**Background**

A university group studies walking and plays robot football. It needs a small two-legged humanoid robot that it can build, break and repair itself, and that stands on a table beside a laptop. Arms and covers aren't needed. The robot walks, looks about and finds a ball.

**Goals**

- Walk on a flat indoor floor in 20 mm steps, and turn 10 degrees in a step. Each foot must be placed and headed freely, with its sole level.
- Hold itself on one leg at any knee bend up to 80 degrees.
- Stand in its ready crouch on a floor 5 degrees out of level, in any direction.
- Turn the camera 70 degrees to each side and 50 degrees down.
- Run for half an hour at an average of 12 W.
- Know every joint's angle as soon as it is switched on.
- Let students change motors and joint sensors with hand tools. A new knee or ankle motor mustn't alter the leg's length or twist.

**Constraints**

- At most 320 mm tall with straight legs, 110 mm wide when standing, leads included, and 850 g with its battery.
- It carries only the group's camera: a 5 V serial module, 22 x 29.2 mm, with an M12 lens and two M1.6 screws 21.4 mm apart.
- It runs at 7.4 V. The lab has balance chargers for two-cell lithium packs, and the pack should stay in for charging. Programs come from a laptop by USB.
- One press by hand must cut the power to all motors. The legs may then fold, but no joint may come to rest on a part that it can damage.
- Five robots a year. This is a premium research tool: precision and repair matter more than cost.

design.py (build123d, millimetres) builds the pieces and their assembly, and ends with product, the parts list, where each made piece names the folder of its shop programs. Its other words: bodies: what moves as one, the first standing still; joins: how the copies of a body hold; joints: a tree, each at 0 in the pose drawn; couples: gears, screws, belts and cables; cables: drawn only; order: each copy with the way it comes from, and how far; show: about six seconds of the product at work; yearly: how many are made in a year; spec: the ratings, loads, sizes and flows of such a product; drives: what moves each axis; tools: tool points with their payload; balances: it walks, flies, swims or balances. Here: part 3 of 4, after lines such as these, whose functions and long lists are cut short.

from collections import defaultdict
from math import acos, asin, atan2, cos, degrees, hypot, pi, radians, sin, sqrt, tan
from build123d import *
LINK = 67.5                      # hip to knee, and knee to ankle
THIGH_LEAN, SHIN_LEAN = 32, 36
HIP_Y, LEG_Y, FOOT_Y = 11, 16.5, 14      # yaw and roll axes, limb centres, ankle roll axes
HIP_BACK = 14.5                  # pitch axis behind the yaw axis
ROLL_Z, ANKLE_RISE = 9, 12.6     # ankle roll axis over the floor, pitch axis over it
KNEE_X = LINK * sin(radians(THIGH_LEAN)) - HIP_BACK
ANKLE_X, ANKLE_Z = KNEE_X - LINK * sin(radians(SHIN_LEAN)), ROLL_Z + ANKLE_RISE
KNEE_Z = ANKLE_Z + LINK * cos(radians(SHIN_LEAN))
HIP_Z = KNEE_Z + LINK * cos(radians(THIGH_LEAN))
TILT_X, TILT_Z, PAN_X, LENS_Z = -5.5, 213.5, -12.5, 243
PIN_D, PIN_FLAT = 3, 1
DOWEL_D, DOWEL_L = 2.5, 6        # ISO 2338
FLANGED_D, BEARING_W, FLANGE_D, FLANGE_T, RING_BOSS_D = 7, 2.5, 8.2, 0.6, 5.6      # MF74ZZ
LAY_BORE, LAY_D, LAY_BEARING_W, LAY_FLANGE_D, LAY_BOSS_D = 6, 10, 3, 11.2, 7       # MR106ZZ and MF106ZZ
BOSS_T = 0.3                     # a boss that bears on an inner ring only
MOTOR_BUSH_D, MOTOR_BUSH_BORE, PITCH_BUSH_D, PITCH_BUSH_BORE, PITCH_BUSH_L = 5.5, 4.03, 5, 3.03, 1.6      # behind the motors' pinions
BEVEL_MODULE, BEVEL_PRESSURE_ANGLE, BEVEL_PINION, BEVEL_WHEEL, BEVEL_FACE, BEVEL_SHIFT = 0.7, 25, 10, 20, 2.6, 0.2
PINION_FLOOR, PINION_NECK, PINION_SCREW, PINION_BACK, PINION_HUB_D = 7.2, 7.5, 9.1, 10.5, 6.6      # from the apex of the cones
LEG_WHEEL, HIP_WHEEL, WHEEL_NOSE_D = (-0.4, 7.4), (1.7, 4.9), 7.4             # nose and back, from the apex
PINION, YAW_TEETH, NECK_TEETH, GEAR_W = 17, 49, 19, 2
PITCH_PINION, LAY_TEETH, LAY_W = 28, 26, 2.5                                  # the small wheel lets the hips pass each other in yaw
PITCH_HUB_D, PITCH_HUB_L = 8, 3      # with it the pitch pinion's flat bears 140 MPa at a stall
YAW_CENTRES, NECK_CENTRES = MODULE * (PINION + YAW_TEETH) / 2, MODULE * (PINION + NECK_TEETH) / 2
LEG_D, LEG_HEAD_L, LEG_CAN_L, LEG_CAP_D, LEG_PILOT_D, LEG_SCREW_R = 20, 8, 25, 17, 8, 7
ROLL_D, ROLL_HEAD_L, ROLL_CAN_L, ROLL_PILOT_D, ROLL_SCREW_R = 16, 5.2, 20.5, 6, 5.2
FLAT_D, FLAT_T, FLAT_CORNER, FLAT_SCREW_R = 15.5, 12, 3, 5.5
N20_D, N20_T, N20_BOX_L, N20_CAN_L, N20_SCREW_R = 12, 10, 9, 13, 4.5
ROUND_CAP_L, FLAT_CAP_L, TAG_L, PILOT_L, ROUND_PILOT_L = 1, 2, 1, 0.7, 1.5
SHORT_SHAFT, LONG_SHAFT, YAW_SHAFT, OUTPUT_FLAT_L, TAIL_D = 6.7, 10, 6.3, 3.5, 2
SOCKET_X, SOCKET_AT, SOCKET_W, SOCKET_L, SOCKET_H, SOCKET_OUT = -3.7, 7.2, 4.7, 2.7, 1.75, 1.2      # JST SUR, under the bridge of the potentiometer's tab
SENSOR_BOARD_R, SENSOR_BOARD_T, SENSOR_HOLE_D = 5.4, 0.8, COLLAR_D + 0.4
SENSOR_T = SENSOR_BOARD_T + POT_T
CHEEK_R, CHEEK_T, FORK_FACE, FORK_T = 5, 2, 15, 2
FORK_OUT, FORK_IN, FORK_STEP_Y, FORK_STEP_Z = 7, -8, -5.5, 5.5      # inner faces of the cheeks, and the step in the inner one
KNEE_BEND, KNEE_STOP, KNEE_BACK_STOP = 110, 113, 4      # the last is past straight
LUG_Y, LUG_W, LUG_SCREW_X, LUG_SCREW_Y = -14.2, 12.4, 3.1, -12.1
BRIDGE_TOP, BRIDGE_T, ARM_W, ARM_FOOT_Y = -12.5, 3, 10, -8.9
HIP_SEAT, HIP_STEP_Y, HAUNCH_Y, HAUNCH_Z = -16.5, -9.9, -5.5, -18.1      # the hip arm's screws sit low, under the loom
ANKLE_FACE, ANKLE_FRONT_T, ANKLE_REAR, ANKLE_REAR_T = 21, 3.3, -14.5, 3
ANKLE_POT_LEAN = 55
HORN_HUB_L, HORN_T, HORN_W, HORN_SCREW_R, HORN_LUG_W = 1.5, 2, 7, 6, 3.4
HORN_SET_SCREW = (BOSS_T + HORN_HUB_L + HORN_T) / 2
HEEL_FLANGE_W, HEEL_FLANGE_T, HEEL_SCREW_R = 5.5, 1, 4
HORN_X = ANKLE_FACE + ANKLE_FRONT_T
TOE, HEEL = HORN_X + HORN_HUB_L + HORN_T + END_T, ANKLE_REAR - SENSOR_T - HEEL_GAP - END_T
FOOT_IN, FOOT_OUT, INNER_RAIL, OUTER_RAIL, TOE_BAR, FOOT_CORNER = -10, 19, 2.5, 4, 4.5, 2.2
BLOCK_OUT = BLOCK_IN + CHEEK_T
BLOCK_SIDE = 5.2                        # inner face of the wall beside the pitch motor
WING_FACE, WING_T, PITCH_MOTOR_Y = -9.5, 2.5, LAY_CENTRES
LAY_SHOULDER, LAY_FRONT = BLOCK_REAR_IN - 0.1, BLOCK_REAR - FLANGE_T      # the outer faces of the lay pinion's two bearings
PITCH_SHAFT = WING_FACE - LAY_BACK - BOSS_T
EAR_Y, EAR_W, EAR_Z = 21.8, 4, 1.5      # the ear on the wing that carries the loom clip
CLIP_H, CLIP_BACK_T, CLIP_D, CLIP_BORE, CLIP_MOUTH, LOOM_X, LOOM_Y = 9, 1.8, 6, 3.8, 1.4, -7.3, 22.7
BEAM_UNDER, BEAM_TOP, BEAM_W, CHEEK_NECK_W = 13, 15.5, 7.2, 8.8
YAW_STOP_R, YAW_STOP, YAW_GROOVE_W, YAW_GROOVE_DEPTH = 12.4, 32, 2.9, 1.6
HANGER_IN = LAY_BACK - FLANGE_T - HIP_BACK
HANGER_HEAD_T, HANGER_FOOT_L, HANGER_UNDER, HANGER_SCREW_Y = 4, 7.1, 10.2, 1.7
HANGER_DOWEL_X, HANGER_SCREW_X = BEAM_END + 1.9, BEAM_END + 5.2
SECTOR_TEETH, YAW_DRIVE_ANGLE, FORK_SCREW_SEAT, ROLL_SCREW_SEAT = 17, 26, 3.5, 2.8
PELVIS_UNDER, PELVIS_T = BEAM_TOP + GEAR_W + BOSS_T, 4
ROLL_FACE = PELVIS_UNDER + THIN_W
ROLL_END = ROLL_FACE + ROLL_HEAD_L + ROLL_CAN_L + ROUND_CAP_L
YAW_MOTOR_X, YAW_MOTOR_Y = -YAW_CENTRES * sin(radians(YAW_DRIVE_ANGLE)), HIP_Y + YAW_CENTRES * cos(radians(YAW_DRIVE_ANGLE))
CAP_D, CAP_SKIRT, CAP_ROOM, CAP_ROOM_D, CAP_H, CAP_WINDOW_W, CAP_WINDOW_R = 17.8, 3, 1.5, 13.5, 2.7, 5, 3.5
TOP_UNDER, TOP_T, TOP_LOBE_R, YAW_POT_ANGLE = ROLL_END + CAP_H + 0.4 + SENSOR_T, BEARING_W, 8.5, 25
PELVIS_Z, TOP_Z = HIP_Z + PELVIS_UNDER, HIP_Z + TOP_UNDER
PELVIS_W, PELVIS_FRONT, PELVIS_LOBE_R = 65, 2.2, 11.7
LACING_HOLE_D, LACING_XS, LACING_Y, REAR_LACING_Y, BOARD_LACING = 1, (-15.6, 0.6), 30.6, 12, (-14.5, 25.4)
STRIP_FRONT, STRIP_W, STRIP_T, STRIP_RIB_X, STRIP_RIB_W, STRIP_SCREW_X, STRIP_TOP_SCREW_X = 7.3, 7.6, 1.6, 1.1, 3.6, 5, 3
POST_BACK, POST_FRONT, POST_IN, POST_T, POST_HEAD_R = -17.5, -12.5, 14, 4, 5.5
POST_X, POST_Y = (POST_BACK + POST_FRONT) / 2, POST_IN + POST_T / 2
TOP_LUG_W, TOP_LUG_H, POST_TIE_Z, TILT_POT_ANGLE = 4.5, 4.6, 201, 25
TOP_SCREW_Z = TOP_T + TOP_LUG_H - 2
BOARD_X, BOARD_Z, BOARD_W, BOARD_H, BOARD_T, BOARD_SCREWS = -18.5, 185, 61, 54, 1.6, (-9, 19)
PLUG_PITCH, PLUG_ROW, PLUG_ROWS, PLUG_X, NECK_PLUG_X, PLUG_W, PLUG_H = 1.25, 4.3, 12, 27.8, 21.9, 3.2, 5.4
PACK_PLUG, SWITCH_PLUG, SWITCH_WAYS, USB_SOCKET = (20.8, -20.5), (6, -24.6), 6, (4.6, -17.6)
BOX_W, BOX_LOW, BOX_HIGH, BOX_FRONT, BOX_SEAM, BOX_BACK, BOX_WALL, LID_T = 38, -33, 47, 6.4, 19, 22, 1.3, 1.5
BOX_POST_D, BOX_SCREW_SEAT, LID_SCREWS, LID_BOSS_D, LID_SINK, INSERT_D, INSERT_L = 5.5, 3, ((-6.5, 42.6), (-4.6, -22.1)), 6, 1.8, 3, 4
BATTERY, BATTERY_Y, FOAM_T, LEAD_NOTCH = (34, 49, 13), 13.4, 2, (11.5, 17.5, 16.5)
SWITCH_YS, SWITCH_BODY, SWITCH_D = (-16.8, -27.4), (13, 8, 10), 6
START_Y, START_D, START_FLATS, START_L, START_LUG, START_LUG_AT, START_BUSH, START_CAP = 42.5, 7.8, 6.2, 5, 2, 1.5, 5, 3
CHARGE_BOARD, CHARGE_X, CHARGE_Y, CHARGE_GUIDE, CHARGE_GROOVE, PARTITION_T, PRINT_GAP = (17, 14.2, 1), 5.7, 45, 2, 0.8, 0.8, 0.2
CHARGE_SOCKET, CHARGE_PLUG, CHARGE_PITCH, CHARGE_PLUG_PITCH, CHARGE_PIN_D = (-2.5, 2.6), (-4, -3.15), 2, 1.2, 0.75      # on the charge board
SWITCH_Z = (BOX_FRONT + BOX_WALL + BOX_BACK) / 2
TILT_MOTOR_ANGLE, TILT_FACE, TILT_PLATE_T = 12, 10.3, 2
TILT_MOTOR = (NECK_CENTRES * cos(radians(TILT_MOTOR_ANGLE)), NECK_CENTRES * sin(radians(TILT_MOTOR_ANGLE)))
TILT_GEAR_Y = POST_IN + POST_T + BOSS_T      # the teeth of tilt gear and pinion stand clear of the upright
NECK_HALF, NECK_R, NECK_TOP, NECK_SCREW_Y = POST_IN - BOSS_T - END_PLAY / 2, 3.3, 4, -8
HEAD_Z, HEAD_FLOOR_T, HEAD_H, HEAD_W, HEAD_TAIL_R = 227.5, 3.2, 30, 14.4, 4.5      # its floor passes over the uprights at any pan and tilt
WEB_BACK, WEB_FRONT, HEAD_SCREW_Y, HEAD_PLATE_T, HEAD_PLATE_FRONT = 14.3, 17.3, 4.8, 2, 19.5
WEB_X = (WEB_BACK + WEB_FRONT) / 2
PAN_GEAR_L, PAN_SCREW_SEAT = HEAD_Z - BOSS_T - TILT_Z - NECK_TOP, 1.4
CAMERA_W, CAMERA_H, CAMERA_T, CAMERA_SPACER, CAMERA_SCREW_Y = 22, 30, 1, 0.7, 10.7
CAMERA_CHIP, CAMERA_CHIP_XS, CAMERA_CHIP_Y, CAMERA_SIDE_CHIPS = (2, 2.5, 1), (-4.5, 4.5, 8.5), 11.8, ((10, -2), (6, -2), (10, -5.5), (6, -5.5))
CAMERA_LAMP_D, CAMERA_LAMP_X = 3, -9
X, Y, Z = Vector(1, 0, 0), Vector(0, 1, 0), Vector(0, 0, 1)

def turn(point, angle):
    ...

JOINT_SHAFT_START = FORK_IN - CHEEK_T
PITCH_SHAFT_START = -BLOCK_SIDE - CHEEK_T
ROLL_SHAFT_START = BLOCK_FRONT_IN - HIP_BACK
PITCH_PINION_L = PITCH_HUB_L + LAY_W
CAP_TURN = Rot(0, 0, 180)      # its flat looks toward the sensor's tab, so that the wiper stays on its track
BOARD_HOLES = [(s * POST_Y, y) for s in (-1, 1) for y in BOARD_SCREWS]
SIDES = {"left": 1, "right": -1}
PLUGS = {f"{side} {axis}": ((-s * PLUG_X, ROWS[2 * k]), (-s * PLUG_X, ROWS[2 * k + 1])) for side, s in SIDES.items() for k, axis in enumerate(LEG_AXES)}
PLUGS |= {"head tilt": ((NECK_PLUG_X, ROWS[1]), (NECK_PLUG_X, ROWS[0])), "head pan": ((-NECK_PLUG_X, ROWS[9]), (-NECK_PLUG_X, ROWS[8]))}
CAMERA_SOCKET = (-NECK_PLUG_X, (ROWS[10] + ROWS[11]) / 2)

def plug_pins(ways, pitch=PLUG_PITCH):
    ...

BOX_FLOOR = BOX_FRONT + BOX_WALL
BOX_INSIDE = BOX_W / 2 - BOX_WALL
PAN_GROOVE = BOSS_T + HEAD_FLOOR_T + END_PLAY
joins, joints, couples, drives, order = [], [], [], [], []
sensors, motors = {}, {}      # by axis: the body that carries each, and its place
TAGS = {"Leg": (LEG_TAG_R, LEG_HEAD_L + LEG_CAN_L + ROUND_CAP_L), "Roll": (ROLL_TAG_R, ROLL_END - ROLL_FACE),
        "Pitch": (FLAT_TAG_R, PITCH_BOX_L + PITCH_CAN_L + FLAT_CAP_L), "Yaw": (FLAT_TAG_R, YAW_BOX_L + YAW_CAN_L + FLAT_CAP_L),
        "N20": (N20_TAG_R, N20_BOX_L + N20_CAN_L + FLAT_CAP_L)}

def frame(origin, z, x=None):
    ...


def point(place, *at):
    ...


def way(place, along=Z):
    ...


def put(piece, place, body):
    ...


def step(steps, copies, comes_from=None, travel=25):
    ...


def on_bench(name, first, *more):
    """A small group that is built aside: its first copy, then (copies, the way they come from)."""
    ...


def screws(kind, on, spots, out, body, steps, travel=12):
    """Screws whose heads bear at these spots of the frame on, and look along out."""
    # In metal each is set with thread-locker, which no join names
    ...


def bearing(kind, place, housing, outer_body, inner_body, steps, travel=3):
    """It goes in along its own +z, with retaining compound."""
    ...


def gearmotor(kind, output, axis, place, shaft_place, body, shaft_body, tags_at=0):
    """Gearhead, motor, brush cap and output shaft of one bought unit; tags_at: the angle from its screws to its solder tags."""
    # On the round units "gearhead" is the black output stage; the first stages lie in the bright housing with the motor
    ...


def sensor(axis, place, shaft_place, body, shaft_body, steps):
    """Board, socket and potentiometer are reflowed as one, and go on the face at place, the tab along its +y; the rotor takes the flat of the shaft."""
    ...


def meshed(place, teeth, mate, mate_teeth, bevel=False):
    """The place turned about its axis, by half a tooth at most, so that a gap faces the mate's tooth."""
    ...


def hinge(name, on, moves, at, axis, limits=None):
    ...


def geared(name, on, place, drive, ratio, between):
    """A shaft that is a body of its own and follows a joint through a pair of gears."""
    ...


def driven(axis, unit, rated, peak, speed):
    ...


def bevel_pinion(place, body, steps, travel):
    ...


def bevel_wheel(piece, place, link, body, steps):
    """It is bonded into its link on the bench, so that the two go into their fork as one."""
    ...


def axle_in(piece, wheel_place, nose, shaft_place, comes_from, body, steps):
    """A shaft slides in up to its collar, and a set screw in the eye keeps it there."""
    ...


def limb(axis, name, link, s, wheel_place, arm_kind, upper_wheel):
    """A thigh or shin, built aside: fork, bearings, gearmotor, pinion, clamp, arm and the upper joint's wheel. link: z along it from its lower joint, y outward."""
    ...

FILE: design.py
def foot(side, s, wheel_place):
    """Ankle block, roll motor, wheel and foot, built aside."""
    ankle, sole, axis, steps = f"{side} ankle", f"{side} foot", f"{side} ankle roll", []
    at = Pos(ANKLE_X, s * FOOT_Y, ROLL_Z)
    carrier = put(f"Ankle block {side}", at, ankle)
    step(steps, [carrier])
    bearing("Small", at * frame((ANKLE_REAR, 0, 0), X), carrier, ankle, sole, steps)
    bearing("Small", at * frame((HORN_X, 0, 0), -X), carrier, ankle, sole, steps)
    unit = gearmotor("N20", "N20 short shaft", axis, at * frame((ANKLE_FACE, 0, 0), X, Y), at * frame((ANKLE_FACE, 0, 0), X, Z), ankle, sole)
    steps.append({"put": unit, "path": [[-SHORT_SHAFT - 0.1, 0, 0], [0, -s * 20, 0]]})
    screws("Pan screw M1.6x5", at, [(HORN_X, k * N20_SCREW_R, 0) for k in (-1, 1)], X, ankle, steps)
    wheel = bevel_wheel("Leg bevel wheel", wheel_place, carrier, ankle, steps)
    horn = put("Toe horn", at * frame((HORN_X, 0, 0), X, Z), sole)
    step(steps, [horn], X)
    screws("Set screw M2x2", at, [(HORN_X + HORN_SET_SCREW, 0, PIN_FLAT + 2)], Z, sole, steps, 3)
    pin_place = at * frame((HEEL, 0, 0), X, Z)
    sensor(axis, at * frame((ANKLE_REAR, 0, 0), -X, Y) * Rot(0, 0, 180 + s * ANKLE_POT_LEAN), pin_place, ankle, sole, steps)
    rim = put(f"Foot {side}", at, sole)
    step(steps, [rim], -Z)
    step(steps, [put("Heel pin", pin_place, sole)], -X)
    screws("Pan screw M1.6x3", at, [(HEEL - HEEL_FLANGE_T, 0, -HEEL_SCREW_R)], -X, sole, steps)
    screws("Pan screw M1.6x4", at, [(TOE, k * HORN_SCREW_R, 0) for k in (-1, 1)], X, sole, steps)
    pad = put("Sole pad", at * Pos((TOE + HEEL) / 2, s * (FOOT_IN + FOOT_OUT) / 2, -ROLL_Z), sole)
    step(steps, [pad], -Z)
    joins.append([pad, rim, "glue"])
    hinge(axis, ankle, sole, at.position, X * s, [-25, 25])
    driven(axis, unit, 0.1, 0.25, 400)
    order.append({"group": sole, "steps": steps})
    return wheel


def pitch_joint(axis, upper, lower, link, wheel, wheel_place, pinion, pinion_place, group, limits):
    """Closes a knee or an ankle: the lower link with its wheel, then shaft, set screw and sensor."""
    steps, outward = [{"put": [f"@{upper}"]}], way(link, Y)
    step(steps, [f"@{group}"], -way(link), 30)
    shaft_place = frame(point(link, 0, JOINT_SHAFT_START, 0), outward, way(wheel_place, X))
    axle_in("Joint shaft", wheel_place, LEG_WHEEL[0], shaft_place, outward, lower, steps)
    sensor(axis, link * frame((0, FORK_OUT + CHEEK_T, 0), Y, -X), shaft_place, upper, lower, steps)
    order.append({"group": axis, "steps": steps})
    hinge(axis, upper, lower, link.position, Y, limits)
    geared(f"{axis} motor", upper, pinion_place, axis, -way(wheel_place).Y * BEVEL_WHEEL / BEVEL_PINION, [pinion, wheel])


def layshaft(lay, place, carrier, hip):
    """Pinion, two bearings, shaft and gear, built aside as a cartridge for the hip block's bore."""
    pinion, gear_place, steps = put("Lay pinion", place, lay), place * Pos(0, 0, -LAY_FRONT), []
    step(steps, [pinion])
    bearing("Lay", place * frame((0, 0, LAY_BEARING_W - LAY_SHOULDER), -Z), carrier, hip, lay, steps, 12)
    step(steps, [put("Layshaft spacer", place * Pos(0, 0, LAY_BEARING_W - LAY_SHOULDER), lay)], way(place), 12)
    bearing("Flanged lay", gear_place * Rot(180, 0, 0), carrier, hip, lay, steps, 12)
    shaft, gear = put("Layshaft", place * Pos(0, 0, PINION_FLOOR), lay), put("Layshaft gear", gear_place, lay)
    step(steps, [on_bench(f"{lay} gear", shaft, ([gear], way(place)))], way(place))
    joins.extend([[gear, shaft, "press"], [shaft, pinion, "glue"]])
    order.append({"group": lay, "steps": steps})
    return pinion, gear, gear_place


def roll_wheel_place(s):
    return frame((0, s * HIP_Y, HIP_Z), X, s * Y)


def leg(side, s):
    """Foot, shin, thigh and hip block, joined aside."""
    hip, thigh, shin, ankle, lay = (f"{side} {name}" for name in ("hip", "thigh", "shin", "ankle", "layshaft"))
    outward, at, bent = Rot(0, 0, 90 - 90 * s), Pos(-HIP_BACK, s * HIP_Y, HIP_Z), THIGH_LEAN + SHIN_LEAN
    shin_at = Pos(ANKLE_X, s * LEG_Y, ANKLE_Z) * Rot(0, SHIN_LEAN, 0) * outward
    thigh_at = Pos(KNEE_X, s * LEG_Y, KNEE_Z) * Rot(0, -THIGH_LEAN, 0) * outward
    ankle_place, knee_place, hip_place = (frame(joint.position, -s * Y, up) for joint, up in ((shin_at, X), (thigh_at, way(shin_at)), (at, way(thigh_at))))
    ankle_wheel = foot(side, s, ankle_place)
    ankle_pinion, knee_wheel = limb(f"{side} ankle pitch", shin, shin_at, s, ankle_place, (f"Knee arm {side}", "Cap screw M2x12", BRIDGE_TOP), ("Leg bevel wheel", knee_place))
    pitch_joint(f"{side} ankle pitch", shin, ankle, shin_at, ankle_wheel, ankle_place, *ankle_pinion, f"{side} foot", [SHIN_LEAN - 65, SHIN_LEAN + 45])
    knee_pinion, hip_wheel = limb(f"{side} knee", thigh, thigh_at, s, knee_place, ("Hip arm", "Cap screw M2x8", HIP_SEAT), ("Hip bevel wheel", hip_place))
    pitch_joint(f"{side} knee", thigh, shin, thigh_at, knee_wheel, knee_place, *knee_pinion, f"{side} ankle pitch", [-bent, KNEE_BEND - bent])

    carrier, steps = put(f"Hip block {side}", at, hip), []
    step(steps, [carrier])
    clip_place = at * Pos(0, 0, EAR_Z) * Rot(90 - 90 * s, 0, 0)
    step(steps, [put("Loom clip", clip_place, hip)], -X, 15)
    screws("Pan screw M1.6x4", clip_place, [(WING_FACE - WING_T - CLIP_BACK_T, EAR_Y, 0)], -X, hip, steps)
    bearing("Flanged", at * frame((0, -s * HIP_WHEEL[1], 0), -s * Y), carrier, hip, thigh, steps)
    bearing("Flanged", at * frame((0, s * (BLOCK_SIDE - FLANGE_T), 0), s * Y), carrier, hip, thigh, steps)
    roll_wheel = bevel_wheel("Hip bevel wheel", roll_wheel_place(s), carrier, hip, steps)
    step(steps, [f"@{side} knee"], -Z, 30)
    axle_in("Hip pitch shaft", hip_place, HIP_WHEEL[0], hip_place * Pos(0, 0, PITCH_SHAFT_START), -s * Y, thigh, steps)
    lay_place = meshed(frame(at.position, -X, Z), BEVEL_PINION, hip_place, BEVEL_WHEEL, bevel=True)
    pinion, gear, gear_place = layshaft(lay, lay_place, carrier, hip)
    step(steps, [f"@{lay}"], -X)
    order.append({"group": f"{side} leg", "steps": steps})
    hinge(f"{side} hip pitch", hip, thigh, at.position, Y, [THIGH_LEAN - 45, THIGH_LEAN + 25])      # further forward, the clamp would meet the roll sensor
    geared(lay, hip, lay_place, f"{side} hip pitch", -way(hip_place).Y * BEVEL_WHEEL / BEVEL_PINION, [pinion, hip_wheel])
    return roll_wheel, gear, gear_place


def yaw_drive(side, s, pelvis, roll_wheel, steps):
    """Yaw bearing and gear, the two upright motors, the cap."""
    yaw, axis, at = f"{side} yaw link", f"{side} hip yaw", Pos(0, s * HIP_Y, HIP_Z)
    bearing("Yaw", at * Pos(0, 0, PELVIS_UNDER), pelvis, "trunk", yaw, steps, 6)
    gear_place = at * frame((0, 0, BEAM_TOP), Z, s * Y)
    pinion_place = meshed(Pos(YAW_MOTOR_X, s * YAW_MOTOR_Y, HIP_Z + BEAM_TOP), PINION, gear_place, YAW_TEETH)
    face = Pos(YAW_MOTOR_X, s * YAW_MOTOR_Y, PELVIS_Z + PELVIS_T)
    unit = gearmotor("Yaw", "Yaw output shaft", axis, face * Rot(180, 0, 0), frame(face.position, -Z, way(pinion_place, X)), "trunk", f"{axis} motor")
    step(steps, unit, Z, 12)
    screws("Flat screw M2x6", face, [(k * FLAT_SCREW_R, 0, -PELVIS_T) for k in (-1, 1)], -Z, "trunk", steps)
    pinion = put("Motor pinion", pinion_place, f"{axis} motor")
    joins.append([pinion, unit[-1], "glue"])
    step(steps, [pinion], -Z)
    driven(axis, unit, 0.15, 0.3, 240)

    aside = []
    fork, gear = put("Hip fork", at, yaw), put("Yaw gear", gear_place, yaw)
    dowel, bush = put("Dowel", at * Pos(-YAW_STOP_R, 0, BEAM_UNDER), yaw), put("Roll motor bush", at * Pos(0, 0, BEAM_TOP), yaw)
    joins.extend([[dowel, fork, "press"], [bush, fork, "glue"]])
    step(aside, [fork])
    step(aside, [dowel, bush], Z)
    bearing("Flanged", at * frame((HIP_WHEEL[1], 0, 0), X), fork, yaw, f"{side} hip", aside)
    step(aside, [gear], Z)
    screws("Cap screw M1.6x6", at, [(k * ROLL_SCREW_R, 0, BEAM_TOP + FORK_SCREW_SEAT) for k in (-1, 1)], Z, yaw, aside)
    order.append({"group": yaw, "steps": aside})
    step(steps, [f"@{yaw}"], -Z)
    hinge(axis, "trunk", yaw, at.position, Z * s, [-15, 30])      # at 16 of toe-in its knee arm meets the other; with the feet apart the controller allows more
    geared(f"{axis} motor", "trunk", pinion_place, axis, -s * YAW_TEETH / PINION, [pinion, gear])

    axis, rotor = f"{side} hip roll", f"{side} hip roll motor"
    pinion_place = meshed(frame(at.position, Z, s * Y), BEVEL_PINION, roll_wheel_place(s), BEVEL_WHEEL, bevel=True)
    face = Pos(0, 0, ROLL_FACE) * Rot(180, 0, 0)
    unit = gearmotor("Roll", "Roll output shaft", axis, at * face * Rot(0, 0, 90), pinion_place * face, yaw, rotor, tags_at=90)
    steps.append({"put": unit, "path": [[0, 0, 15], [30, s * 10, 0]]})
    screws("Cap screw M1.6x6", at, [(0, k * ROLL_SCREW_R, BEAM_TOP + ROLL_SCREW_SEAT) for k in (-1, 1)], -Z, yaw, steps)
    pinion = bevel_pinion(pinion_place, rotor, steps, 6)
    cap = put("Yaw cap", at * Pos(0, 0, ROLL_END) * CAP_TURN, yaw)
    joins.append([cap, unit[1], "glue"])
    step(steps, [cap], Z, 12)
    hinge(axis, yaw, f"{side} hip", at.position, X * s, [-10, 30])
    geared(rotor, yaw, pinion_place, axis, -s * BEVEL_WHEEL / BEVEL_PINION, [pinion, roll_wheel])
    driven(axis, unit, 0.3, 0.5, 260)

def hang_leg(side, s, gear, gear_place, steps):
    """The leg rises into its fork, and the roll shaft closes the joint; hanger, sensors and pitch motor follow."""
    yaw, hip, lay, axis = (f"{side} {name}" for name in ("yaw link", "hip", "layshaft", "hip pitch"))
    at, aside, shaft_place = Pos(0, s * HIP_Y, HIP_Z), [], roll_wheel_place(s) * Pos(0, 0, ROLL_SHAFT_START)
    step(steps, [f"@{side} leg"], -Z, 30)
    axle_in("Hip roll shaft", roll_wheel_place(s), HIP_WHEEL[0], shaft_place, X, hip, steps)
    sensor(f"{side} hip roll", at * frame((BLOCK_OUT, 0, 0), X, Y), shaft_place, yaw, hip, steps)
    hanger, dowel = put("Hip hanger", at, yaw), put("Dowel", at * Pos(HANGER_DOWEL_X, 0, HANGER_UNDER), yaw)
    joins.append([dowel, hanger, "press"])
    step(aside, [hanger])
    step(aside, [dowel], Z)
    bearing("Flanged", at * frame((HANGER_IN + FLANGE_T, 0, 0), -X), hanger, yaw, lay, aside)
    order.append({"group": f"{side} hanger", "steps": aside})
    step(steps, [f"@{side} hanger"], -X)
    screws("Cap screw M1.6x5", at, [(HANGER_SCREW_X, k * HANGER_SCREW_Y, BEAM_TOP) for k in (-1, 1)], Z, yaw, steps)
    # This sensor's case is on the yaw link, so the drive is a differential for it: its rotor turns by the roll and by twice the pitch. With readings
    # counted about +x from the pose as drawn, pitch = (roll sensor - pitch sensor) / 2 on the left leg, and the negative of that on the right.
    # The controller samples the two together. The pitch errs by 0.7 of one sensor's error, and the rotor uses 180 of its 320 degrees.
    sensor(axis, at * frame((HANGER_IN - CHEEK_T, 0, 0), -X, -Y), gear_place, yaw, lay, steps)
    face = at * frame((WING_FACE - HIP_BACK, s * PITCH_MOTOR_Y, 0), -X, Z)
    pinion_place = meshed(face * Pos(0, 0, PITCH_SHAFT - PITCH_PINION_L), PITCH_PINION, gear_place, LAY_TEETH)
    unit = gearmotor("Pitch", "Pitch output shaft", axis, face, pinion_place * Pos(0, 0, PITCH_PINION_L - PITCH_SHAFT), hip, f"{axis} motor")
    step(steps, unit, X, 45)
    screws("Flat screw M2x5", face, [(k * FLAT_SCREW_R, 0, WING_T) for k in (-1, 1)], Z, hip, steps)
    bush, pinion = put("Pitch motor bush", face * Pos(0, 0, WING_T - PITCH_BUSH_L), hip), put("Pitch pinion", pinion_place, f"{axis} motor")
    joins.append([bush, f"Hip block {side}-1", "glue"])
    step(steps, [bush], -X)
    step(steps, [pinion], -X)
    screws("Set screw M2x2.5", pinion_place, [(PIN_FLAT + 2.5, 0, PITCH_HUB_L / 2)], X, f"{axis} motor", steps, 3)
    geared(f"{axis} motor", hip, pinion_place, lay, -LAY_TEETH / PITCH_PINION, [pinion, gear])
    driven(axis, unit, 0.25, 0.6, 290)


TILT_GEAR_PLACE = frame((TILT_X, TILT_GEAR_Y, TILT_Z), Y, X)


def uprights(steps):
    """The tilt gear and the bush are pressed into them on the bench."""
    gear, bush = put("Tilt gear", TILT_GEAR_PLACE, "trunk"), put("Neck bush", frame((TILT_X, -POST_IN, TILT_Z), -Y), "trunk")
    for (side, s), pressed in zip(SIDES.items(), (gear, bush)):
        upright = put("Upright", Pos(0, s * POST_Y, 0), "trunk")
        joins.append([pressed, upright, "press"])
        step(steps, [on_bench(f"{side} upright", upright, ([pressed], Y))], Z)
    return gear


def neck_and_head(gear, steps):
    at, aside = Pos(TILT_X, 0, TILT_Z), []
    post_place = Pos(PAN_X, 0, HEAD_Z - BOSS_T)
    gear_place = post_place * Pos(0, 0, -GEAR_W)
    bracket, post, pan_gear = put("Neck bracket", at, "neck"), put("Pan post", post_place, "neck"), put("Pan gear", gear_place, "neck")
    joins.extend([[post, bracket, "press"], [pan_gear, post, "press"]])      # on the bench, with the bare bracket on an anvil
    step(aside, [bracket])
    step(aside, [post], Z)
    step(aside, [pan_gear], Z, 55)
    face = at * frame((TILT_MOTOR[0], TILT_FACE, TILT_MOTOR[1]), Y, Z)
    pinion_place = meshed(face * Pos(0, 0, TILT_GEAR_Y - TILT_FACE), PINION, TILT_GEAR_PLACE, NECK_TEETH)
    unit = gearmotor("N20", "N20 long shaft", "head tilt", face, frame(face.position, Y, way(pinion_place, X)), "neck", "head tilt motor")
    step(aside, unit, -Y, 35)
    screws("Pan screw M1.6x4", face, [(k * N20_SCREW_R, 0, TILT_PLATE_T) for k in (-1, 1)], Z, "neck", aside)
    order.append({"group": "neck", "steps": aside})
    step(steps, ["@neck"], X)
    shaft_place = at * frame((0, -POST_IN - POST_T - SENSOR_T, 0), Y, Z)
    step(steps, [put("Tilt shaft", shaft_place, "neck")], -Y, 45)
    screws("Set screw M2x2.5", at, [(0, NECK_SCREW_Y, NECK_TOP)], Z, "neck", steps, 4)
    sensor("head tilt", at * frame((0, -POST_IN - POST_T, 0), -Y, X) * Rot(0, 0, 90 - TILT_POT_ANGLE), shaft_place, "trunk", "neck", steps)
    pinion = put("Motor pinion", pinion_place, "head tilt motor")
    joins.append([pinion, unit[-1], "glue"])
    step(steps, [pinion], Y)
    hinge("head tilt", "trunk", "neck", at.position, Y, [-30, 60])
    geared("head tilt motor", "neck", pinion_place, "head tilt", NECK_TEETH / PINION, [pinion, gear])
    driven("head tilt", unit, 0.05, 0.15, 360)

    at, aside = Pos(PAN_X, 0, HEAD_Z), []
    head, bush = put("Head frame", at, "head"), put("Neck bush", at, "head")
    step(aside, [head])
    step(aside, [bush], -Z)
    pinion_place = meshed(gear_place * Pos(NECK_CENTRES, 0, 0), PINION, gear_place, NECK_TEETH)
    face = at * frame((NECK_CENTRES, 0, HEAD_FLOOR_T), -Z, Y)
    unit = gearmotor("N20", "N20 short shaft", "head pan", face, frame(face.position, -Z, way(pinion_place, X)), "head", "head pan motor")
    step(aside, unit, Z, 40)
    screws("Pan screw M1.6x4", at, [(NECK_CENTRES, k * N20_SCREW_R, PAN_SCREW_SEAT) for k in (-1, 1)], -Z, "head", aside)
    pinion = put("Motor pinion", pinion_place, "head pan motor")
    step(aside, [pinion], -Z)
    camera = [put(f"Camera {part}", CAMERA, "head") for part in ("board", "lens", "glass", "plug")]
    camera += [put("Camera chip", CAMERA * Pos(x, CAMERA_CHIP_Y, CAMERA_T), "head") for x in CAMERA_CHIP_XS]
    camera += [put("Camera chip", CAMERA * frame((-CAMERA_W / 2, y, z), -X, Y), "head") for y, z in CAMERA_SIDE_CHIPS]
    camera += [put("Camera lamp", CAMERA * Pos(CAMERA_LAMP_X, CAMERA_CHIP_Y, CAMERA_T), "head")]
    joins.extend([[camera[1], camera[0], "glue"], [camera[2], camera[1], "glue"]])
    joins.extend([part, camera[0], "solder"] for part in camera[4:])
    step(aside, camera, X)
    screws("Pan screw M1.6x4", CAMERA, [(0, k * CAMERA_SCREW_Y, CAMERA_T) for k in (-1, 1)], Z, "head", aside, 30)
    order.append({"group": "head", "steps": aside})
    step(steps, ["@head"], Z, 45)
    step(steps, [put("Retaining ring", post_place * Pos(0, 0, PAN_GROOVE), "neck")], -X, 12)
    top = at * Pos(0, 0, HEAD_H)
    plate, upper_bush = put("Head plate", top, "head"), put("Neck bush", top, "head")
    step(steps, [on_bench("head plate", plate, ([upper_bush], -Z))], Z)
    screws("Pan screw M1.6x5", top, [(WEB_X, k * HEAD_SCREW_Y, HEAD_PLATE_T) for k in (-1, 1)], Z, "head", steps)
    sensor("head pan", top * Pos(0, 0, HEAD_PLATE_T) * Rot(0, 0, -90), post_place, "head", "neck", steps)
    joins.extend([[bush, head, "press"], [upper_bush, plate, "press"], [pinion, unit[-1], "glue"]])
    hinge("head pan", "neck", "head", at.position, Z, [-80, 80])      # past 50 degrees the controller lets it lean back less, 5 at the end, for the box's sake
    geared("head pan motor", "head", pinion_place, "head pan", NECK_TEETH / PINION, [pinion, pan_gear])
    driven("head pan", unit, 0.05, 0.15, 360)


CAMERA = frame((PAN_X + WEB_FRONT + CAMERA_SPACER, 0, LENS_Z), X, Y)
BOARD = frame((BOARD_X, 0, BOARD_Z), -X, -Y)
BOX = BOARD * Pos(0, 0, BOARD_T)
CHARGE = BOX * frame((CHARGE_X, CHARGE_Y, BOX_FLOOR + CHARGE_BOARD[1] / 2), -Y, X)
CHARGE_TOP = CHARGE * Pos(0, 0, CHARGE_BOARD[2])


def in_wall(y):
    """The place of a switch or button in the left wall of the box."""
    return BOX * frame((-BOX_INSIDE, y, SWITCH_Z), -X, Z)


def electrics(steps):
    board = put("Control board", BOARD, "trunk")
    plugs = [put(piece, BOX * Pos(*at), "trunk") for pair in PLUGS.values() for piece, at in zip(("Motor plug", "Sensor plug"), pair)]
    plugs += [put(piece, BOX * Pos(*at) * Rot(0, 0, angle), "trunk") for piece, at, angle in (
        ("Camera socket", CAMERA_SOCKET, 90), ("Switch plug", SWITCH_PLUG, 0), ("Pack plug", PACK_PLUG, 0), ("USB socket", USB_SOCKET, 0))]
    joins.extend([plug, board, "solder"] for plug in plugs)      # only the header is soldered; its plug is pushed in and pulls out
    step(steps, [on_bench("board", board, (plugs, -X))], -X)
    box, aside = put("Battery box", BOX, "trunk"), []
    inserts = [put("Lid insert", BOX * Pos(x, y, BOX_SEAM), "trunk") for x, y in LID_SCREWS]
    joins.extend([insert, box, "press"] for insert in inserts)
    step(aside, [box])
    step(aside, inserts, -X)
    for piece, y in zip(("Stop button", "Main switch", "Start button"), (*SWITCH_YS, START_Y)):
        step(aside, [put(piece, in_wall(y), "trunk")], -X)
        step(aside, [put("Switch nut", in_wall(y) * Pos(0, 0, BOX_WALL), "trunk")], Y)
    order.append({"group": "box", "steps": aside})
    step(steps, ["@box"], -X)
    screws("Cap screw M1.6x8", BOX, [(x, y, BOX_SCREW_SEAT) for x, y in BOARD_HOLES], Z, "trunk", steps, 30)
    step(steps, [put("Battery", BOX * Pos(0, BATTERY_Y, BOX_FLOOR), "trunk")], -X)
    charger = put("Charge board", CHARGE, "trunk")      # the pack's plug is pressed on before it slides into its grooves
    plugs = [put(piece, CHARGE_TOP * Pos(*at), "trunk") for piece, at in (("Charge socket", CHARGE_SOCKET), ("Charge plug", CHARGE_PLUG))]
    joins.extend([plug, charger, "solder"] for plug in plugs)
    step(steps, [on_bench("charge board", charger, (plugs, -Z))], -X)
    lid, foam = put("Battery lid", BOX * Pos(0, 0, BOX_SEAM), "trunk"), put("Battery foam", BOX * Pos(0, BATTERY_Y, BOX_BACK - FOAM_T), "trunk")
    joins.append([foam, lid, "glue"])
    step(steps, [on_bench("lid", lid, ([foam], X))], -X)
    screws("Lid screw", BOX, [(x, y, BOX_BACK + LID_T - LID_SINK) for x, y in LID_SCREWS], Z, "trunk", steps)


def robot():
    steps, here = [], Pos()
    legs = {side: leg(side, s) for side, s in SIDES.items()}
    pelvis = put("Pelvis", Pos(0, 0, PELVIS_Z), "trunk")
    step(steps, [pelvis])
    tilt_gear = uprights(steps)
    step(steps, [put("Front strip", Pos(0, 0, PELVIS_Z + PELVIS_T), "trunk")], Z)
    screws("Cap screw M2x8", here, [(POST_X, POST_Y, PELVIS_Z), (POST_X, -POST_Y, PELVIS_Z), (STRIP_SCREW_X, 0, PELVIS_Z)], -Z, "trunk", steps)
    for side, s in SIDES.items():
        yaw_drive(side, s, pelvis, legs[side][0], steps)
    plate, aside = put("Top plate", Pos(0, 0, TOP_Z), "trunk"), []
    step(aside, [plate])
    for side, s in SIDES.items():
        at = Pos(0, s * HIP_Y, TOP_Z)
        bearing("Small", at * frame((0, 0, TOP_T), -Z), plate, "trunk", f"{side} yaw link", aside)
        sensor(f"{side} hip yaw", at * Rot(0, 0, 90 + s * YAW_POT_ANGLE) * Rot(0, 180, 0), at * CAP_TURN, "trunk", f"{side} yaw link", aside)
    order.append({"group": "top plate", "steps": aside})
    steps.append({"put": ["@top plate"], "path": [[0, 0, 7], [40, 0, 0]]})
    screws("Flat screw M2x6", here, [(STRIP_TOP_SCREW_X, 0, TOP_Z + TOP_T)], Z, "trunk", steps)
    for s in SIDES.values():
        screws("Pan screw M1.6x8", here, [(POST_X - 0.5, s * (POST_IN + POST_T), TOP_Z + TOP_SCREW_Z)], s * Y, "trunk", steps)
    screws("Pan screw M1.6x4", here, [(POST_X - 0.5, -POST_IN - POST_T, POST_TIE_Z)], -Y, "trunk", steps)      # anchors the lacing of the tilt sensor's lead
    for side, s in SIDES.items():
        hang_leg(side, s, *legs[side][1:], steps)
    neck_and_head(tilt_gear, steps)
    electrics(steps)
    order.extend(steps)


robot()

# ================================================================ cables
# Rails. PACK: the protected 7.4 V pack (13 A), by two leads of 18 AWG and a 15 A plug, to a 12 A fuse and a 5 milliohm shunt on the board.
#   VM feeds seven DRV8847: 1 A in walking, 9.8 A with all 14 bridges at their trip. It is switched by a 60 A MOSFET, whose gate is drawn
#   through the main switch and the stop button in series; the controller reads its current at the shunt, and sees when it is cut.
#   BAT: the pack through a 0.75 A self-resetting fuse and the main switch. +5V (0.1 A, camera) and +3V3 (0.15 A: controller, inertial sensor,
#   potentiometers) are linear regulators on BAT, cooled by copper pours. The switches carry 0.3 A; they and the start button have six leads of 28 AWG and one plug.
# Each of the 14 motors has a bridge, a two-way plug and two leads of 28 AWG; each of the 14 potentiometers an analogue input
# and a three-core lead of 32 AWG, plugged at both ends. The camera has four leads: 5 V, ground, and a serial pair. There are no brakes and no fans.
# Programs, zeros and commands come by USB. The button high in the box's left side starts a motion, or the boot loader if it is held at switching on.
# The pack stays in for charging, by a 2S balance charger at 0.9 A. Its plus, balance tap, thermistor and minus end in a keyed plug on the charge board,
#   where each of the three cell leads passes a 1.1 A self-resetting fuse before it reaches the shrouded socket in the lid.
# Every lead is laced on both sides of each joint that it crosses, with slack between, so that no tag or plug takes a pull.
# A bridge trips at 0.15 V on its shunt, which holds the motor to its peak torque: 0.4 to 1 A.
SHUNT_OHMS = {"hip yaw": 0.3, "hip roll": 0.3, "hip pitch": 0.15, "knee": 0.15, "ankle pitch": 0.15, "ankle roll": 0.3, "tilt": 0.39, "pan": 0.39}
MOTOR_LEAD_D, SENSOR_LEAD_D, POWER_LEAD_D, SLEEVE_D, SIDE_SLEEVE_D, LACING_D = 0.8, 1, 1.9, 3.2, 2.4, 0.3
COLLAR_TIE_D, HEAD_SPREAD = 4.4, 0.85
RED, ORANGE, PURPLE, BLUE, PINK, WHITE, BLACK, YELLOW, GREEN = (f"{colour} plastic" for colour in (
    "#c0282e", "#d9532c", "#7d4a8c", "#3a4a9c", "#b0487c", "#d8d4d8", "#18181a", "#d2a22c", "#3a9a6a"))
cables = []


def cable(d, finish, route, first=0, last=None):
    """route: (body, point) from end to end; at each point the cable runs midway between its two stretches. A sleeve covers a part of its route."""
    spots = [at for _, at in route]
    runs = [(b - a).normalized() for a, b in zip(spots, spots[1:])]
    heads = [runs[0], *((a + b).normalized() for a, b in zip(runs, runs[1:])), runs[-1]]
    cables.append({"d": d, "finish": finish, "through": [[body, list(at), list(head)] for (body, at), head in zip(route, heads)][first:last]})


def strand(route, k, spread=1):
    """The k-th of nine leads that run side by side along a route."""
    spots, shifted = [at for _, at in route], []
    normal = X.cross(spots[1] - spots[0]).normalized() if abs((spots[1] - spots[0]).normalized().X) < 0.9 else Z
    for i, (body, at) in enumerate(route):
        head = (spots[min(i + 1, len(spots) - 1)] - spots[max(i - 1, 0)]).normalized()
        normal = (normal - head * normal.dot(head)).normalized()
        u, v = turn((spread * (k < 8), 0), 45 * k)
        shifted.append((body, at + normal * u + head.cross(normal) * v))
    return shifted


def lacing(body, place, *rounds):
    """A cord drawn tight round these circles, each (x, y, radius) in the plane of place."""
    ways, through = [turn((1, 0), angle) for angle in range(1, 360, 2)], []
    held = [max(rounds, key=lambda c: c[0] * u + c[1] * v + c[2]) for u, v in ways]
    for k, ((u, v), (x, y, r)) in enumerate(zip(ways, held)):
        at = point(place, x + (r + LACING_D / 2) * u, y + (r + LACING_D / 2) * v, 0)
        if (k % 20 == 0 or k == len(ways) - 3 or len(set(held[k - 1:k + 2])) > 1) and all((at - Vector(known)).length > LACING_D for _, known, _ in through):
            through.append([body, list(at), list(way(place, Vector(-v, u, 0)))])
    cables.append({"d": LACING_D, "finish": BLACK, "through": through})


def edges_of(u0, u1, v0, v1):
    """A rectangular section, as the four circles that a cord turns on."""
    return [(u, v, 0.5) for u in (u0 + 0.3, u1 - 0.3) for v in (v0 + 0.3, v1 - 0.3)]


def flat_can(d, flats):
    """The section of a flat motor whose flats face y, as circles."""
    corner = degrees(asin(flats / d))
    return [(*turn((k * (d / 2 - 0.2), 0), corner * j / 2), 0.25) for k in (-1, 1) for j in range(-2, 3)]


def from_plug(at, dx=0, dy=0):
    return [("trunk", point(BOX, at[0] + dx, at[1] + dy, z)) for z in (PLUG_H, PLUG_H + 1.5)]


def motor_leads(axis, colours, routes, toward):
    """Two leads from the axis's plug to the motor's tags; the first takes the tag that lies toward this way."""
    body, place, kind = motors[axis]
    r, back = TAGS[kind]
    tags = sorted((point(place, k * r, 0, -back - TAG_L * 0.8) for k in (-1, 1)), key=lambda at: -at.dot(toward))
    for pin, colour, route, tag in zip(plug_pins(2), colours, routes, tags):
        cable(MOTOR_LEAD_D, colour, from_plug(PLUGS[axis][0], pin) + route + [(body, tag)])


def tab_hitch(axis):
    """A cord round the leads at the end of a sensor's tab; its ends are made fast under the sensor's screws."""
    body, place = sensors[axis]
    cable(LACING_D, BLACK, [(body, point(place, *at)) for at in (
        (-0.9, 12.9, 2.25), (-0.6, 14.2, 2.9), (-0.3, 15.3, 3.1), (0, 15.9, 2.2), (0.2, 15.2, 1.4), (0.5, 14.4, 2.2), (0.9, 12.9, 2.25))])


def sensor_lead(axis, colour, route):
    """From the axis's plug on the board to the plug in the sensor's socket; from the far side it loops round the end of the tab, and is tied there."""
    body, place = sensors[axis]
    mouth, height = SOCKET_X - SOCKET_OUT, SENSOR_BOARD_T + SOCKET_H / 2
    loop = [(0, 15.1), (-5.6, 14), (-8.6, 10.6)] if point(place.inverse(), *route[-1][1]).X > 0 else []
    end = [(x, y, height + 0.6) for x, y in loop] + [(mouth - 2.2, SOCKET_AT + 0.3 * bool(loop), height), (mouth, SOCKET_AT, height)]
    cable(SENSOR_LEAD_D, colour, from_plug(PLUGS[axis][1]) + route + [(body, point(place, *at)) for at in end])
    if loop:
        tab_hitch(axis)


def leg_cables(side, s):
    yaw, hip, thigh, shin, ankle = (f"{side} {name}" for name in ("yaw link", "hip", "thigh", "shin", "ankle"))
    origins = {"trunk": Pos(0, 0, HIP_Z), yaw: Pos(0, 0, HIP_Z), hip: Pos(0, 0, HIP_Z), ankle: Pos(ANKLE_X, s * FOOT_Y, ROLL_Z),
               thigh: Pos(KNEE_X, s * LEG_Y, KNEE_Z) * Rot(0, -THIGH_LEAN, 0), shin: Pos(ANKLE_X, s * LEG_Y, ANKLE_Z) * Rot(0, SHIN_LEAN, 0)}

    def on(body, *spots):
        """Points with y outward: in trunk and hip from the height of the hips, in a limb from its lower joint, in the ankle from its roll axis."""
        return [(body, point(origins[body], x, s * y, z)) for x, y, z in spots]

    def laced(body, at, u, v, *rounds):
        """A lacing in the plane of u and v through at, all with y outward."""
        at, u, v = (Vector(x, s * y, z) for x, y, z in (at, u, v))
        lacing(body, origins[body] * frame(at, u.cross(v), u), *rounds)

    def drop(axis, which, k):
        """Out of a plug, round the edge of the board, and down the side of the trunk."""
        z, (u, v) = BOARD_Z + PLUGS[f"{side} {axis}"][which][1] - HIP_Z, turn((1.5 if k % 2 else 0.8, 0), 37 * k)
        down = [(x + u, y + v, height) for x, y, height in ((-26.5, 35, 60), (-26.5, 36, 45), (-26, 35.5, 31)) if height < z - 9]
        return on("trunk", (-29.8, 32, z - 2), *down)

    # The loom is laced to the corner of the pelvis, and bows out with the slack for yaw and roll; a collar between the clip's rings holds it to the hip.
    clip = [(LOOM_X - HIP_BACK, HIP_Y + LOOM_Y, EAR_Z + z) for z in (CLIP_H / 2, EAR_W / 2, -EAR_W / 2, -CLIP_H / 2)]
    bow = on("trunk", (-24.5, 34.5, 25), (-19.4, 33.6, 20.8), (-15.6, 38.5, 19.6), (-16.8, 44.4, 15.7))
    bow += on(hip, (-21.8, 40.6, 11.4), (-22.2, 35.2, 9.6), *clip, (-22, 33.2, -8.6), (-21, 30.2, -13.2))
    # From there it runs along the pitch axis to the thigh, and swings with it: behind the hip arm, over its screws and down the front.
    crotch = on(thigh, (-8.7, 0.8, 53), (-7.8, -8.3, 53.5), (-4.6, -12.3, 54.8), (2.6, -12.6, 55.6))
    down = [(8.4, -12, 46), (7.3, -11.1, 38), (4.9, -10.9, 29), (4.6, -10.8, 19)]
    down_thigh, knee = on(thigh, (7.4, -12.4, 52.8), *down), on(thigh, (5, -11.6, 11), (6, -12.2, 3)) + on(shin, (7, -12.4, 61))
    down_shin, to_foot = on(shin, (7.4, -12.2, 51.4), *down), on(shin, (3.6, -11.8, 12), (1, -12, 3.7))
    loom = bow + crotch + down_thigh + knee + down_shin + to_foot
    at_thigh, at_shin = len(bow + crotch), len(bow + crotch + down_thigh + knee)
    sleeve_y, sleeve_z = PELVIS_W / 2 + SIDE_SLEEVE_D / 2 + 0.2, PELVIS_UNDER - 0.6      # laced to the edge of the pelvis, beside the yaw gears and over the hip
    forward = on("trunk", *((x, sleeve_y, sleeve_z) for x in (LACING_XS[0] - 0.5, -7, 2)))
    to_sleeve = on("trunk", (-24, 34.5, 24.5), (-19.5, 33.6, 18.6))
    behind = on("trunk", (-24.5, 33, 25), (-22, 28, 22.8), (-19.3, 20, 21.8), (-18.7, REAR_LACING_Y, 21))      # under the board, to the back of the pelvis

    def along(k, count):
        return strand(loom, k)[:count]

    def to_yaw_motor(y):
        return on("trunk", (-24.5, 33, 25.3), (-22, y + 3, 23.2), (-18.8, y + 0.5, 23.2), (-16.4, y, 26.5), (-16.3, y, 45))

    def round_limb(link):
        """Over the rod and round the back of a motor, to the end of its sensor's tab."""
        back = [(2.5, -13, 28), (-1.5, -13.8, 25.5), (-6.2, -9.5, 23.5), (-10.8, -2, 22), (-8.8, 5.9, 20.5)]
        return on(link, *back, *([(-5, 10, 16.6)] if s > 0 else [(-2.5, 10.4, 21.3), (3, 10.5, 20.6), (4.2, 11, 16.8)]))

    motor_leads(f"{side} hip yaw", (RED, RED), [drop("hip yaw", 0, k) + to_yaw_motor(25 + k) + on("trunk", *last) for k, last in enumerate((
        [(-15.3, 25.3, 48.6)], [(-14.5, 27.3, 49.2), (-8, 28.8, 48.7), (-4, 27.8, 48.3)]))], -X)
    last = [] if s > 0 else [(-11.3, 14.3, 52.8), (-16.2, 8.5, 52.7), (-15.6, 3.3, 52.7), (-12.3, 0.3, 52.7), (-8, -0.6, 52.7), (-4.8, -0.7, 52.7)]
    sensor_lead(f"{side} hip yaw", PINK, drop("hip yaw", 1, 2) + to_yaw_motor(24) + on("trunk", (-14.5, 22.5, 50.5), (-11, 19, 52.8), *last))
    motor_leads(f"{side} hip roll", (PURPLE, BLUE), [drop("hip roll", 0, 3 + k) + strand(behind + on("trunk", (-17.8, 8, 22.8), (-15, 6, 27.5), (-13.3, 8, 34)), 4 * k, 0.4)
                                                     + on(yaw, (-8.8, 11.4 - 0.8 * k, 41), (-8.6, 11.4 - 0.8 * k, 44), (-10.2, 11.8 - k, 47), *last) for k, last in enumerate((
        [(-8, 12.5, 49.2), (-4, 12.9, 48.7), (0, 14.2, 48.7), (3, 13.2, 48.7)], [(-8.2, 10.8, 49.3)]))], X)
    last = [(13.4, 21, 18.6), (10.9, 15.7, 14.8)] if s > 0 else [(13.5, 16, 22), (12.6, 8.5, 20.5), (10.8, 7.5, 16.3)]
    sensor_lead(f"{side} hip roll", WHITE, drop("hip roll", 1, 5) + to_sleeve + strand(forward, 0, 0.6) + on("trunk", (6.5, 32.5, 19.5), (9.5, 29, 24), (12, 24.5, 23.5)) + on(yaw, *last))
    to_pitch_motor = on("trunk", (7, 33, 19), (11.4, 29.5, 20.8)) + on(yaw, (12.8, 27.2, 16)) + on(hip, (9.8, 27, 8.6))
    motor_leads(f"{side} hip pitch", (RED, RED), [drop("hip pitch", 0, 6 + k) + to_sleeve + strand(forward, 3 + 3 * k, 0.6) + strand(to_pitch_motor, 4 * k, 0.4)
                                                  + on(hip, (3.6, 27.4 - 0.8 * k, 7.7 + 0.2 * k), (-0.8 * k, 29.5, 6.6), (0.3 - 0.8 * k, 31.5, 4.3), (3.6, 31.1, 2.4 - 0.8 * k), *last)
                                                  for k, last in enumerate(([(7, 29.8, 3), (7.5, 26.3, 4.6)], [(7, 30, -0.5), (7.5, 26.3, -4)]))], Z)
    last = [(-29, 4, 17), (-35.5, 4.5, 16.3)] if s > 0 else [(-27, 13, 19.5), (-32, 17.5, 17.5), (-36.8, 15.5, 15.6)]
    sensor_lead(f"{side} hip pitch", RED, drop("hip pitch", 1, 8) + strand(behind, 2, 0.6) + on("trunk", (-19.5, 7, 20.5), (-23.5, 5.5, 19.5)) + on(yaw, *last))
    motor_leads(f"{side} knee", (ORANGE, RED), [drop("knee", 0, 9) + along(0, at_thigh - 2) + on(thigh, (-8.7, -10.8, 52), (-10.5, -8.5, 49.5), (-9.3, -3.5, 49.5)),
                                                drop("knee", 0, 10) + along(1, at_thigh) + on(thigh, (6.8, -11.3, 52.6), (7.5, -7.8, 49.9), (7, -3.5, 49.5))], -X)
    sensor_lead(f"{side} knee", ORANGE, drop("knee", 1, 11) + along(2, at_thigh + 3) + round_limb(thigh))
    motor_leads(f"{side} ankle pitch", (RED, RED), [drop("ankle pitch", 0, 12 + k) + along(3 + k, at_shin + 1) + on(shin, (8.3 + k, -10, 49), (8.3 + k, -5, 49.3), *last) for k, last in enumerate((
        [], [(8.3, 3, 50), (3, 7, 50.2), (-3.5, 5.5, 50.2)]))], X)
    sensor_lead(f"{side} ankle pitch", RED, drop("ankle pitch", 1, 14) + along(5, at_shin + 3) + round_limb(shin))
    to_motor = on(ankle, (6.8, -11.6, 8.8), (9, -10.4, 3.4), (4.5, -7.1, 0.5), (0, -7, 0.5))
    motor_leads(f"{side} ankle roll", (ORANGE, RED), [drop("ankle roll", 0, 15 + k) + along(6 + k, len(loom)) + strand(to_motor, 4 * k, 0.4) + on(ankle, *last) for k, last in enumerate((
        [(-3.8, -6.6, 0)], [(-4.5, -6.6, 0.5), (-7, -2.5, 0.5), (-6.5, 2.3, 0)]))], -s * Y)
    last = [(-13.5, 14.5, -2)] if s > 0 else [(-13, 15, 0), (-16.3, 14.6, 4.5)]
    sensor_lead(f"{side} ankle roll", RED, drop("ankle roll", 1, 17) + along(8, len(loom)) + strand(to_motor, 2, 0.7)
                + on(ankle, (-6, -6.3, 1), (-9.3, 0, 1), (-6.5, 7, -0.3), (-4.5, 12, -0.5), (-8, 15.5, -1.2), *last))
    for first, last in ((len(bow) - 1, at_thigh + len(down_thigh) + 1), (at_shin + 1, len(loom) - 1)):      # black sleeves
        cable(SLEEVE_D, "black rubber", loom, first, last)
    cable(SIDE_SLEEVE_D, "black rubber", forward)
    cable(COLLAR_TIE_D, BLACK, on(hip, *clip[1:3]))

    # lacings
    bundle, pelvis = SLEEVE_D / 2, (PELVIS_UNDER, PELVIS_UNDER + PELVIS_T)
    for x in LACING_XS:
        laced("trunk", (x, 0, 0), Y, Z, *edges_of(LACING_Y + 0.4, PELVIS_W / 2, *pelvis), (sleeve_y, sleeve_z, SIDE_SLEEVE_D / 2))
    laced("trunk", (LACING_XS[0], LACING_Y, 0), (-0.8, 0.6, 0), Z, *edges_of(0.4, 1.5, *pelvis), (4.8, 20.8, bundle + 0.3))
    laced("trunk", (0, REAR_LACING_Y, 0), X, Z, *edges_of(POST_BACK, LACING_XS[0] - 0.4, *pelvis), (-18.7, 21, 1.1))
    laced(yaw, (0, HIP_Y, ROLL_END - CAP_SKIRT - 0.7), X, Y, (0, 0, ROLL_D / 2), (-8.5, 0, 0.7))
    laced(hip, (3.6, HIP_Y + PITCH_MOTOR_Y, 0), Z, Y, *flat_can(FLAT_D, FLAT_T), (2, 6.6, 0.5), (7.8, 2.5, 0.5))
    laced(thigh, (0, -8, 0), X, Z, *edges_of(-ARM_W / 2, ARM_W / 2, LINK + HAUNCH_Z + 0.1, LINK + BRIDGE_TOP), (-7.7, 53.5, bundle))
    laced(shin, (0, 0, 51.4), X, Y, *edges_of(-ARM_W / 2, ARM_W / 2, LUG_Y, ARM_FOOT_Y), (7.4, -12.2, bundle))
    for link in (thigh, shin):
        x, y, z = down[-1]
        laced(link, (0, 0, z), X, Y, (0, 0, LEG_D / 2), (0, LUG_SCREW_Y, DOWEL_D / 2), (x, y, bundle))
    laced(ankle, (4.5, 0, 0), Y, Z, *flat_can(N20_D, N20_T), (-7.1, 0.5, 1.1))
    cable(COLLAR_TIE_D, BLACK, on("trunk", (-25, 34.8, 26.8), (-24.3, 34.4, 24.8)))      # the tie round all the leads of this side

def head_cables():
    def on(body, *spots):
        return [(body, Vector(at)) for at in spots]

    def into(at):
        return on("trunk", (-29.5, 22.5, BOARD_Z + at[1] + 3.5), (-28.5, 22.8, 206))

    def over(at, k):
        """Out of a plug at the top of the board, and forward over its upper edge."""
        return on("trunk", (-29.3, -23.3 - k / 2, BOARD_Z + at[1] + 2.8), (-26, -25.5, 213.2 + 0.8 * k), (-20.5, -24.5, 213.2 + 0.8 * k))

    motor_leads("head tilt", (RED, GREEN), [over(PLUGS["head tilt"][0], 1 + k) + on("trunk", (-19.7, -20.8 - k / 2, 217), (-18.9, -20.2 - k / 2, 220.3), (-16, -22 - k, 224), (-10, -26 - k, 224))
                                            + on("neck", (-3, -22.5 - k, 223), (-1 - k, -13, 221.6), (1.5, -9 + k, 222.2), (4.8 + k, -9.8, 222), (5.3 + k, -13, 221.7 - k / 2), *last) for k, last in enumerate((
        [(4.8, -16, 220.8)], [(6.3, -16.5, 218.5), (5.5, -16.5, 213.5)]))], Z)
    tab_hitch("head tilt")
    lacing("neck", frame((TILT_X + TILT_MOTOR[0], -12.7, TILT_Z + TILT_MOTOR[1]), Y, Z), *flat_can(N20_D, N20_T), (6.3, 2, 0.5), (5.8, 3, 0.5))
    sensor_lead("head tilt", BLUE, over(PLUGS["head tilt"][1], 0) + on("trunk", (-17.3, -24.8, 211.5), (-16.3, -24.5, 207), (-15.8, -22.3, 204.8), (-15.8, -20.2, 206.3)))
    cable(LACING_D, BLACK, on("trunk", (-15.5, -18.3, 202.8), (-15.7, -20, 203.2), (-15.8, -22.5, 203.8), (-15.8, -22.8, 205.4), (-15.2, -21, 204.6), (-14.5, -18.3, 202.6)))
    # The head's leads are laced to the board's edge, the pan gear's hub and the pan motor, with a loop between for each axis.
    edge, hub, can = (-21.3, -BOARD_LACING[0], 213.3), (-13.2, -4.8, 220), (-5, -7.5, 240.5)
    slack = on("trunk", (-25, 20.5, 212), edge, (-22.3, 5.3, 215.6), (-24.3, -8.6, 218.3), (-19.2, -10.2, 214.8)) + on("neck", (-15.4, -6.1, 214.9), hub)
    # Beside the box's top edge they lie on the motor, ahead of the pan post, so that the head can lean back while it turns
    nape = slack + on("head", (-8.8, -12.1, 224.4), (-7.3, -12.2, 227.7), (-7.3, -7.9, 233), (-4.8, -7.6, 237.5), can,
                      (-8.4, -7.4, 243.8), (-13.3, -7.6, 247), (-14.8, -7.8, 251), (-14.3, -8, 254.5))
    motor_leads("head pan", (YELLOW, ORANGE), [into(PLUGS["head pan"][0]) + strand(nape, k, HEAD_SPREAD)[:-1] + on("head", (-12, -7.5, 255.3), *last) for k, last in enumerate((
        [(-7, -6, 256.3)], [(-7.8, -3, 256.5), (-6.5, 2, 256.4)]))], -Y)
    sensor_lead("head pan", RED, into(PLUGS["head pan"][1]) + strand(nape, 2, HEAD_SPREAD) + on("head", (-13.5, -8.5, 260), (-9, -7.5, 261.7), (-3.5, -6.6, 261.8), (1.7, -5.3, 261.8)))
    for k, (pin, colour) in enumerate(zip(plug_pins(4), (PINK, WHITE, BLUE, RED))):
        arch = on("head", (-10, -11, 258.5), (-2, -13, 257.5), (4, -13.5, 250), (5, -13.5, 239), (4, -13.2, 234))
        cable(MOTOR_LEAD_D, colour, from_plug(CAMERA_SOCKET, 0, pin) + into(CAMERA_SOCKET) + strand(nape, 4 + k, HEAD_SPREAD) + strand(arch, 2 * k, 0.6)
              + on("head", (2.5, -CAMERA_W / 2, 232.5 + pin)))
    cable(SLEEVE_D + 0.4, "black rubber", nape, -4, -1)      # sleeve on the bundle
    cable(1.4, BLACK, on("head", (-16, -7.7, 248.5), (-19.5, -7.7, 248.5)))      # the knot and tail of its tie
    bundle, top = HEAD_SPREAD + SENSOR_LEAD_D / 2, BOARD_Z + BOARD_H / 2      # lacings
    lacing("trunk", frame((0, edge[1], 0), Y, Z), *edges_of(BOARD_Z + BOARD_LACING[1] + 0.4, top, BOARD_X - BOARD_T, BOARD_X), (edge[2], edge[0], bundle))
    lacing("neck", Pos(0, 0, hub[2]), (PAN_X, 0, NECK_R), (*hub[:2], bundle))
    lacing("head", frame((PAN_X + NECK_CENTRES, 0, can[2]), Z, Y), *flat_can(N20_D, N20_T), (can[1], PAN_X + NECK_CENTRES - can[0], bundle))
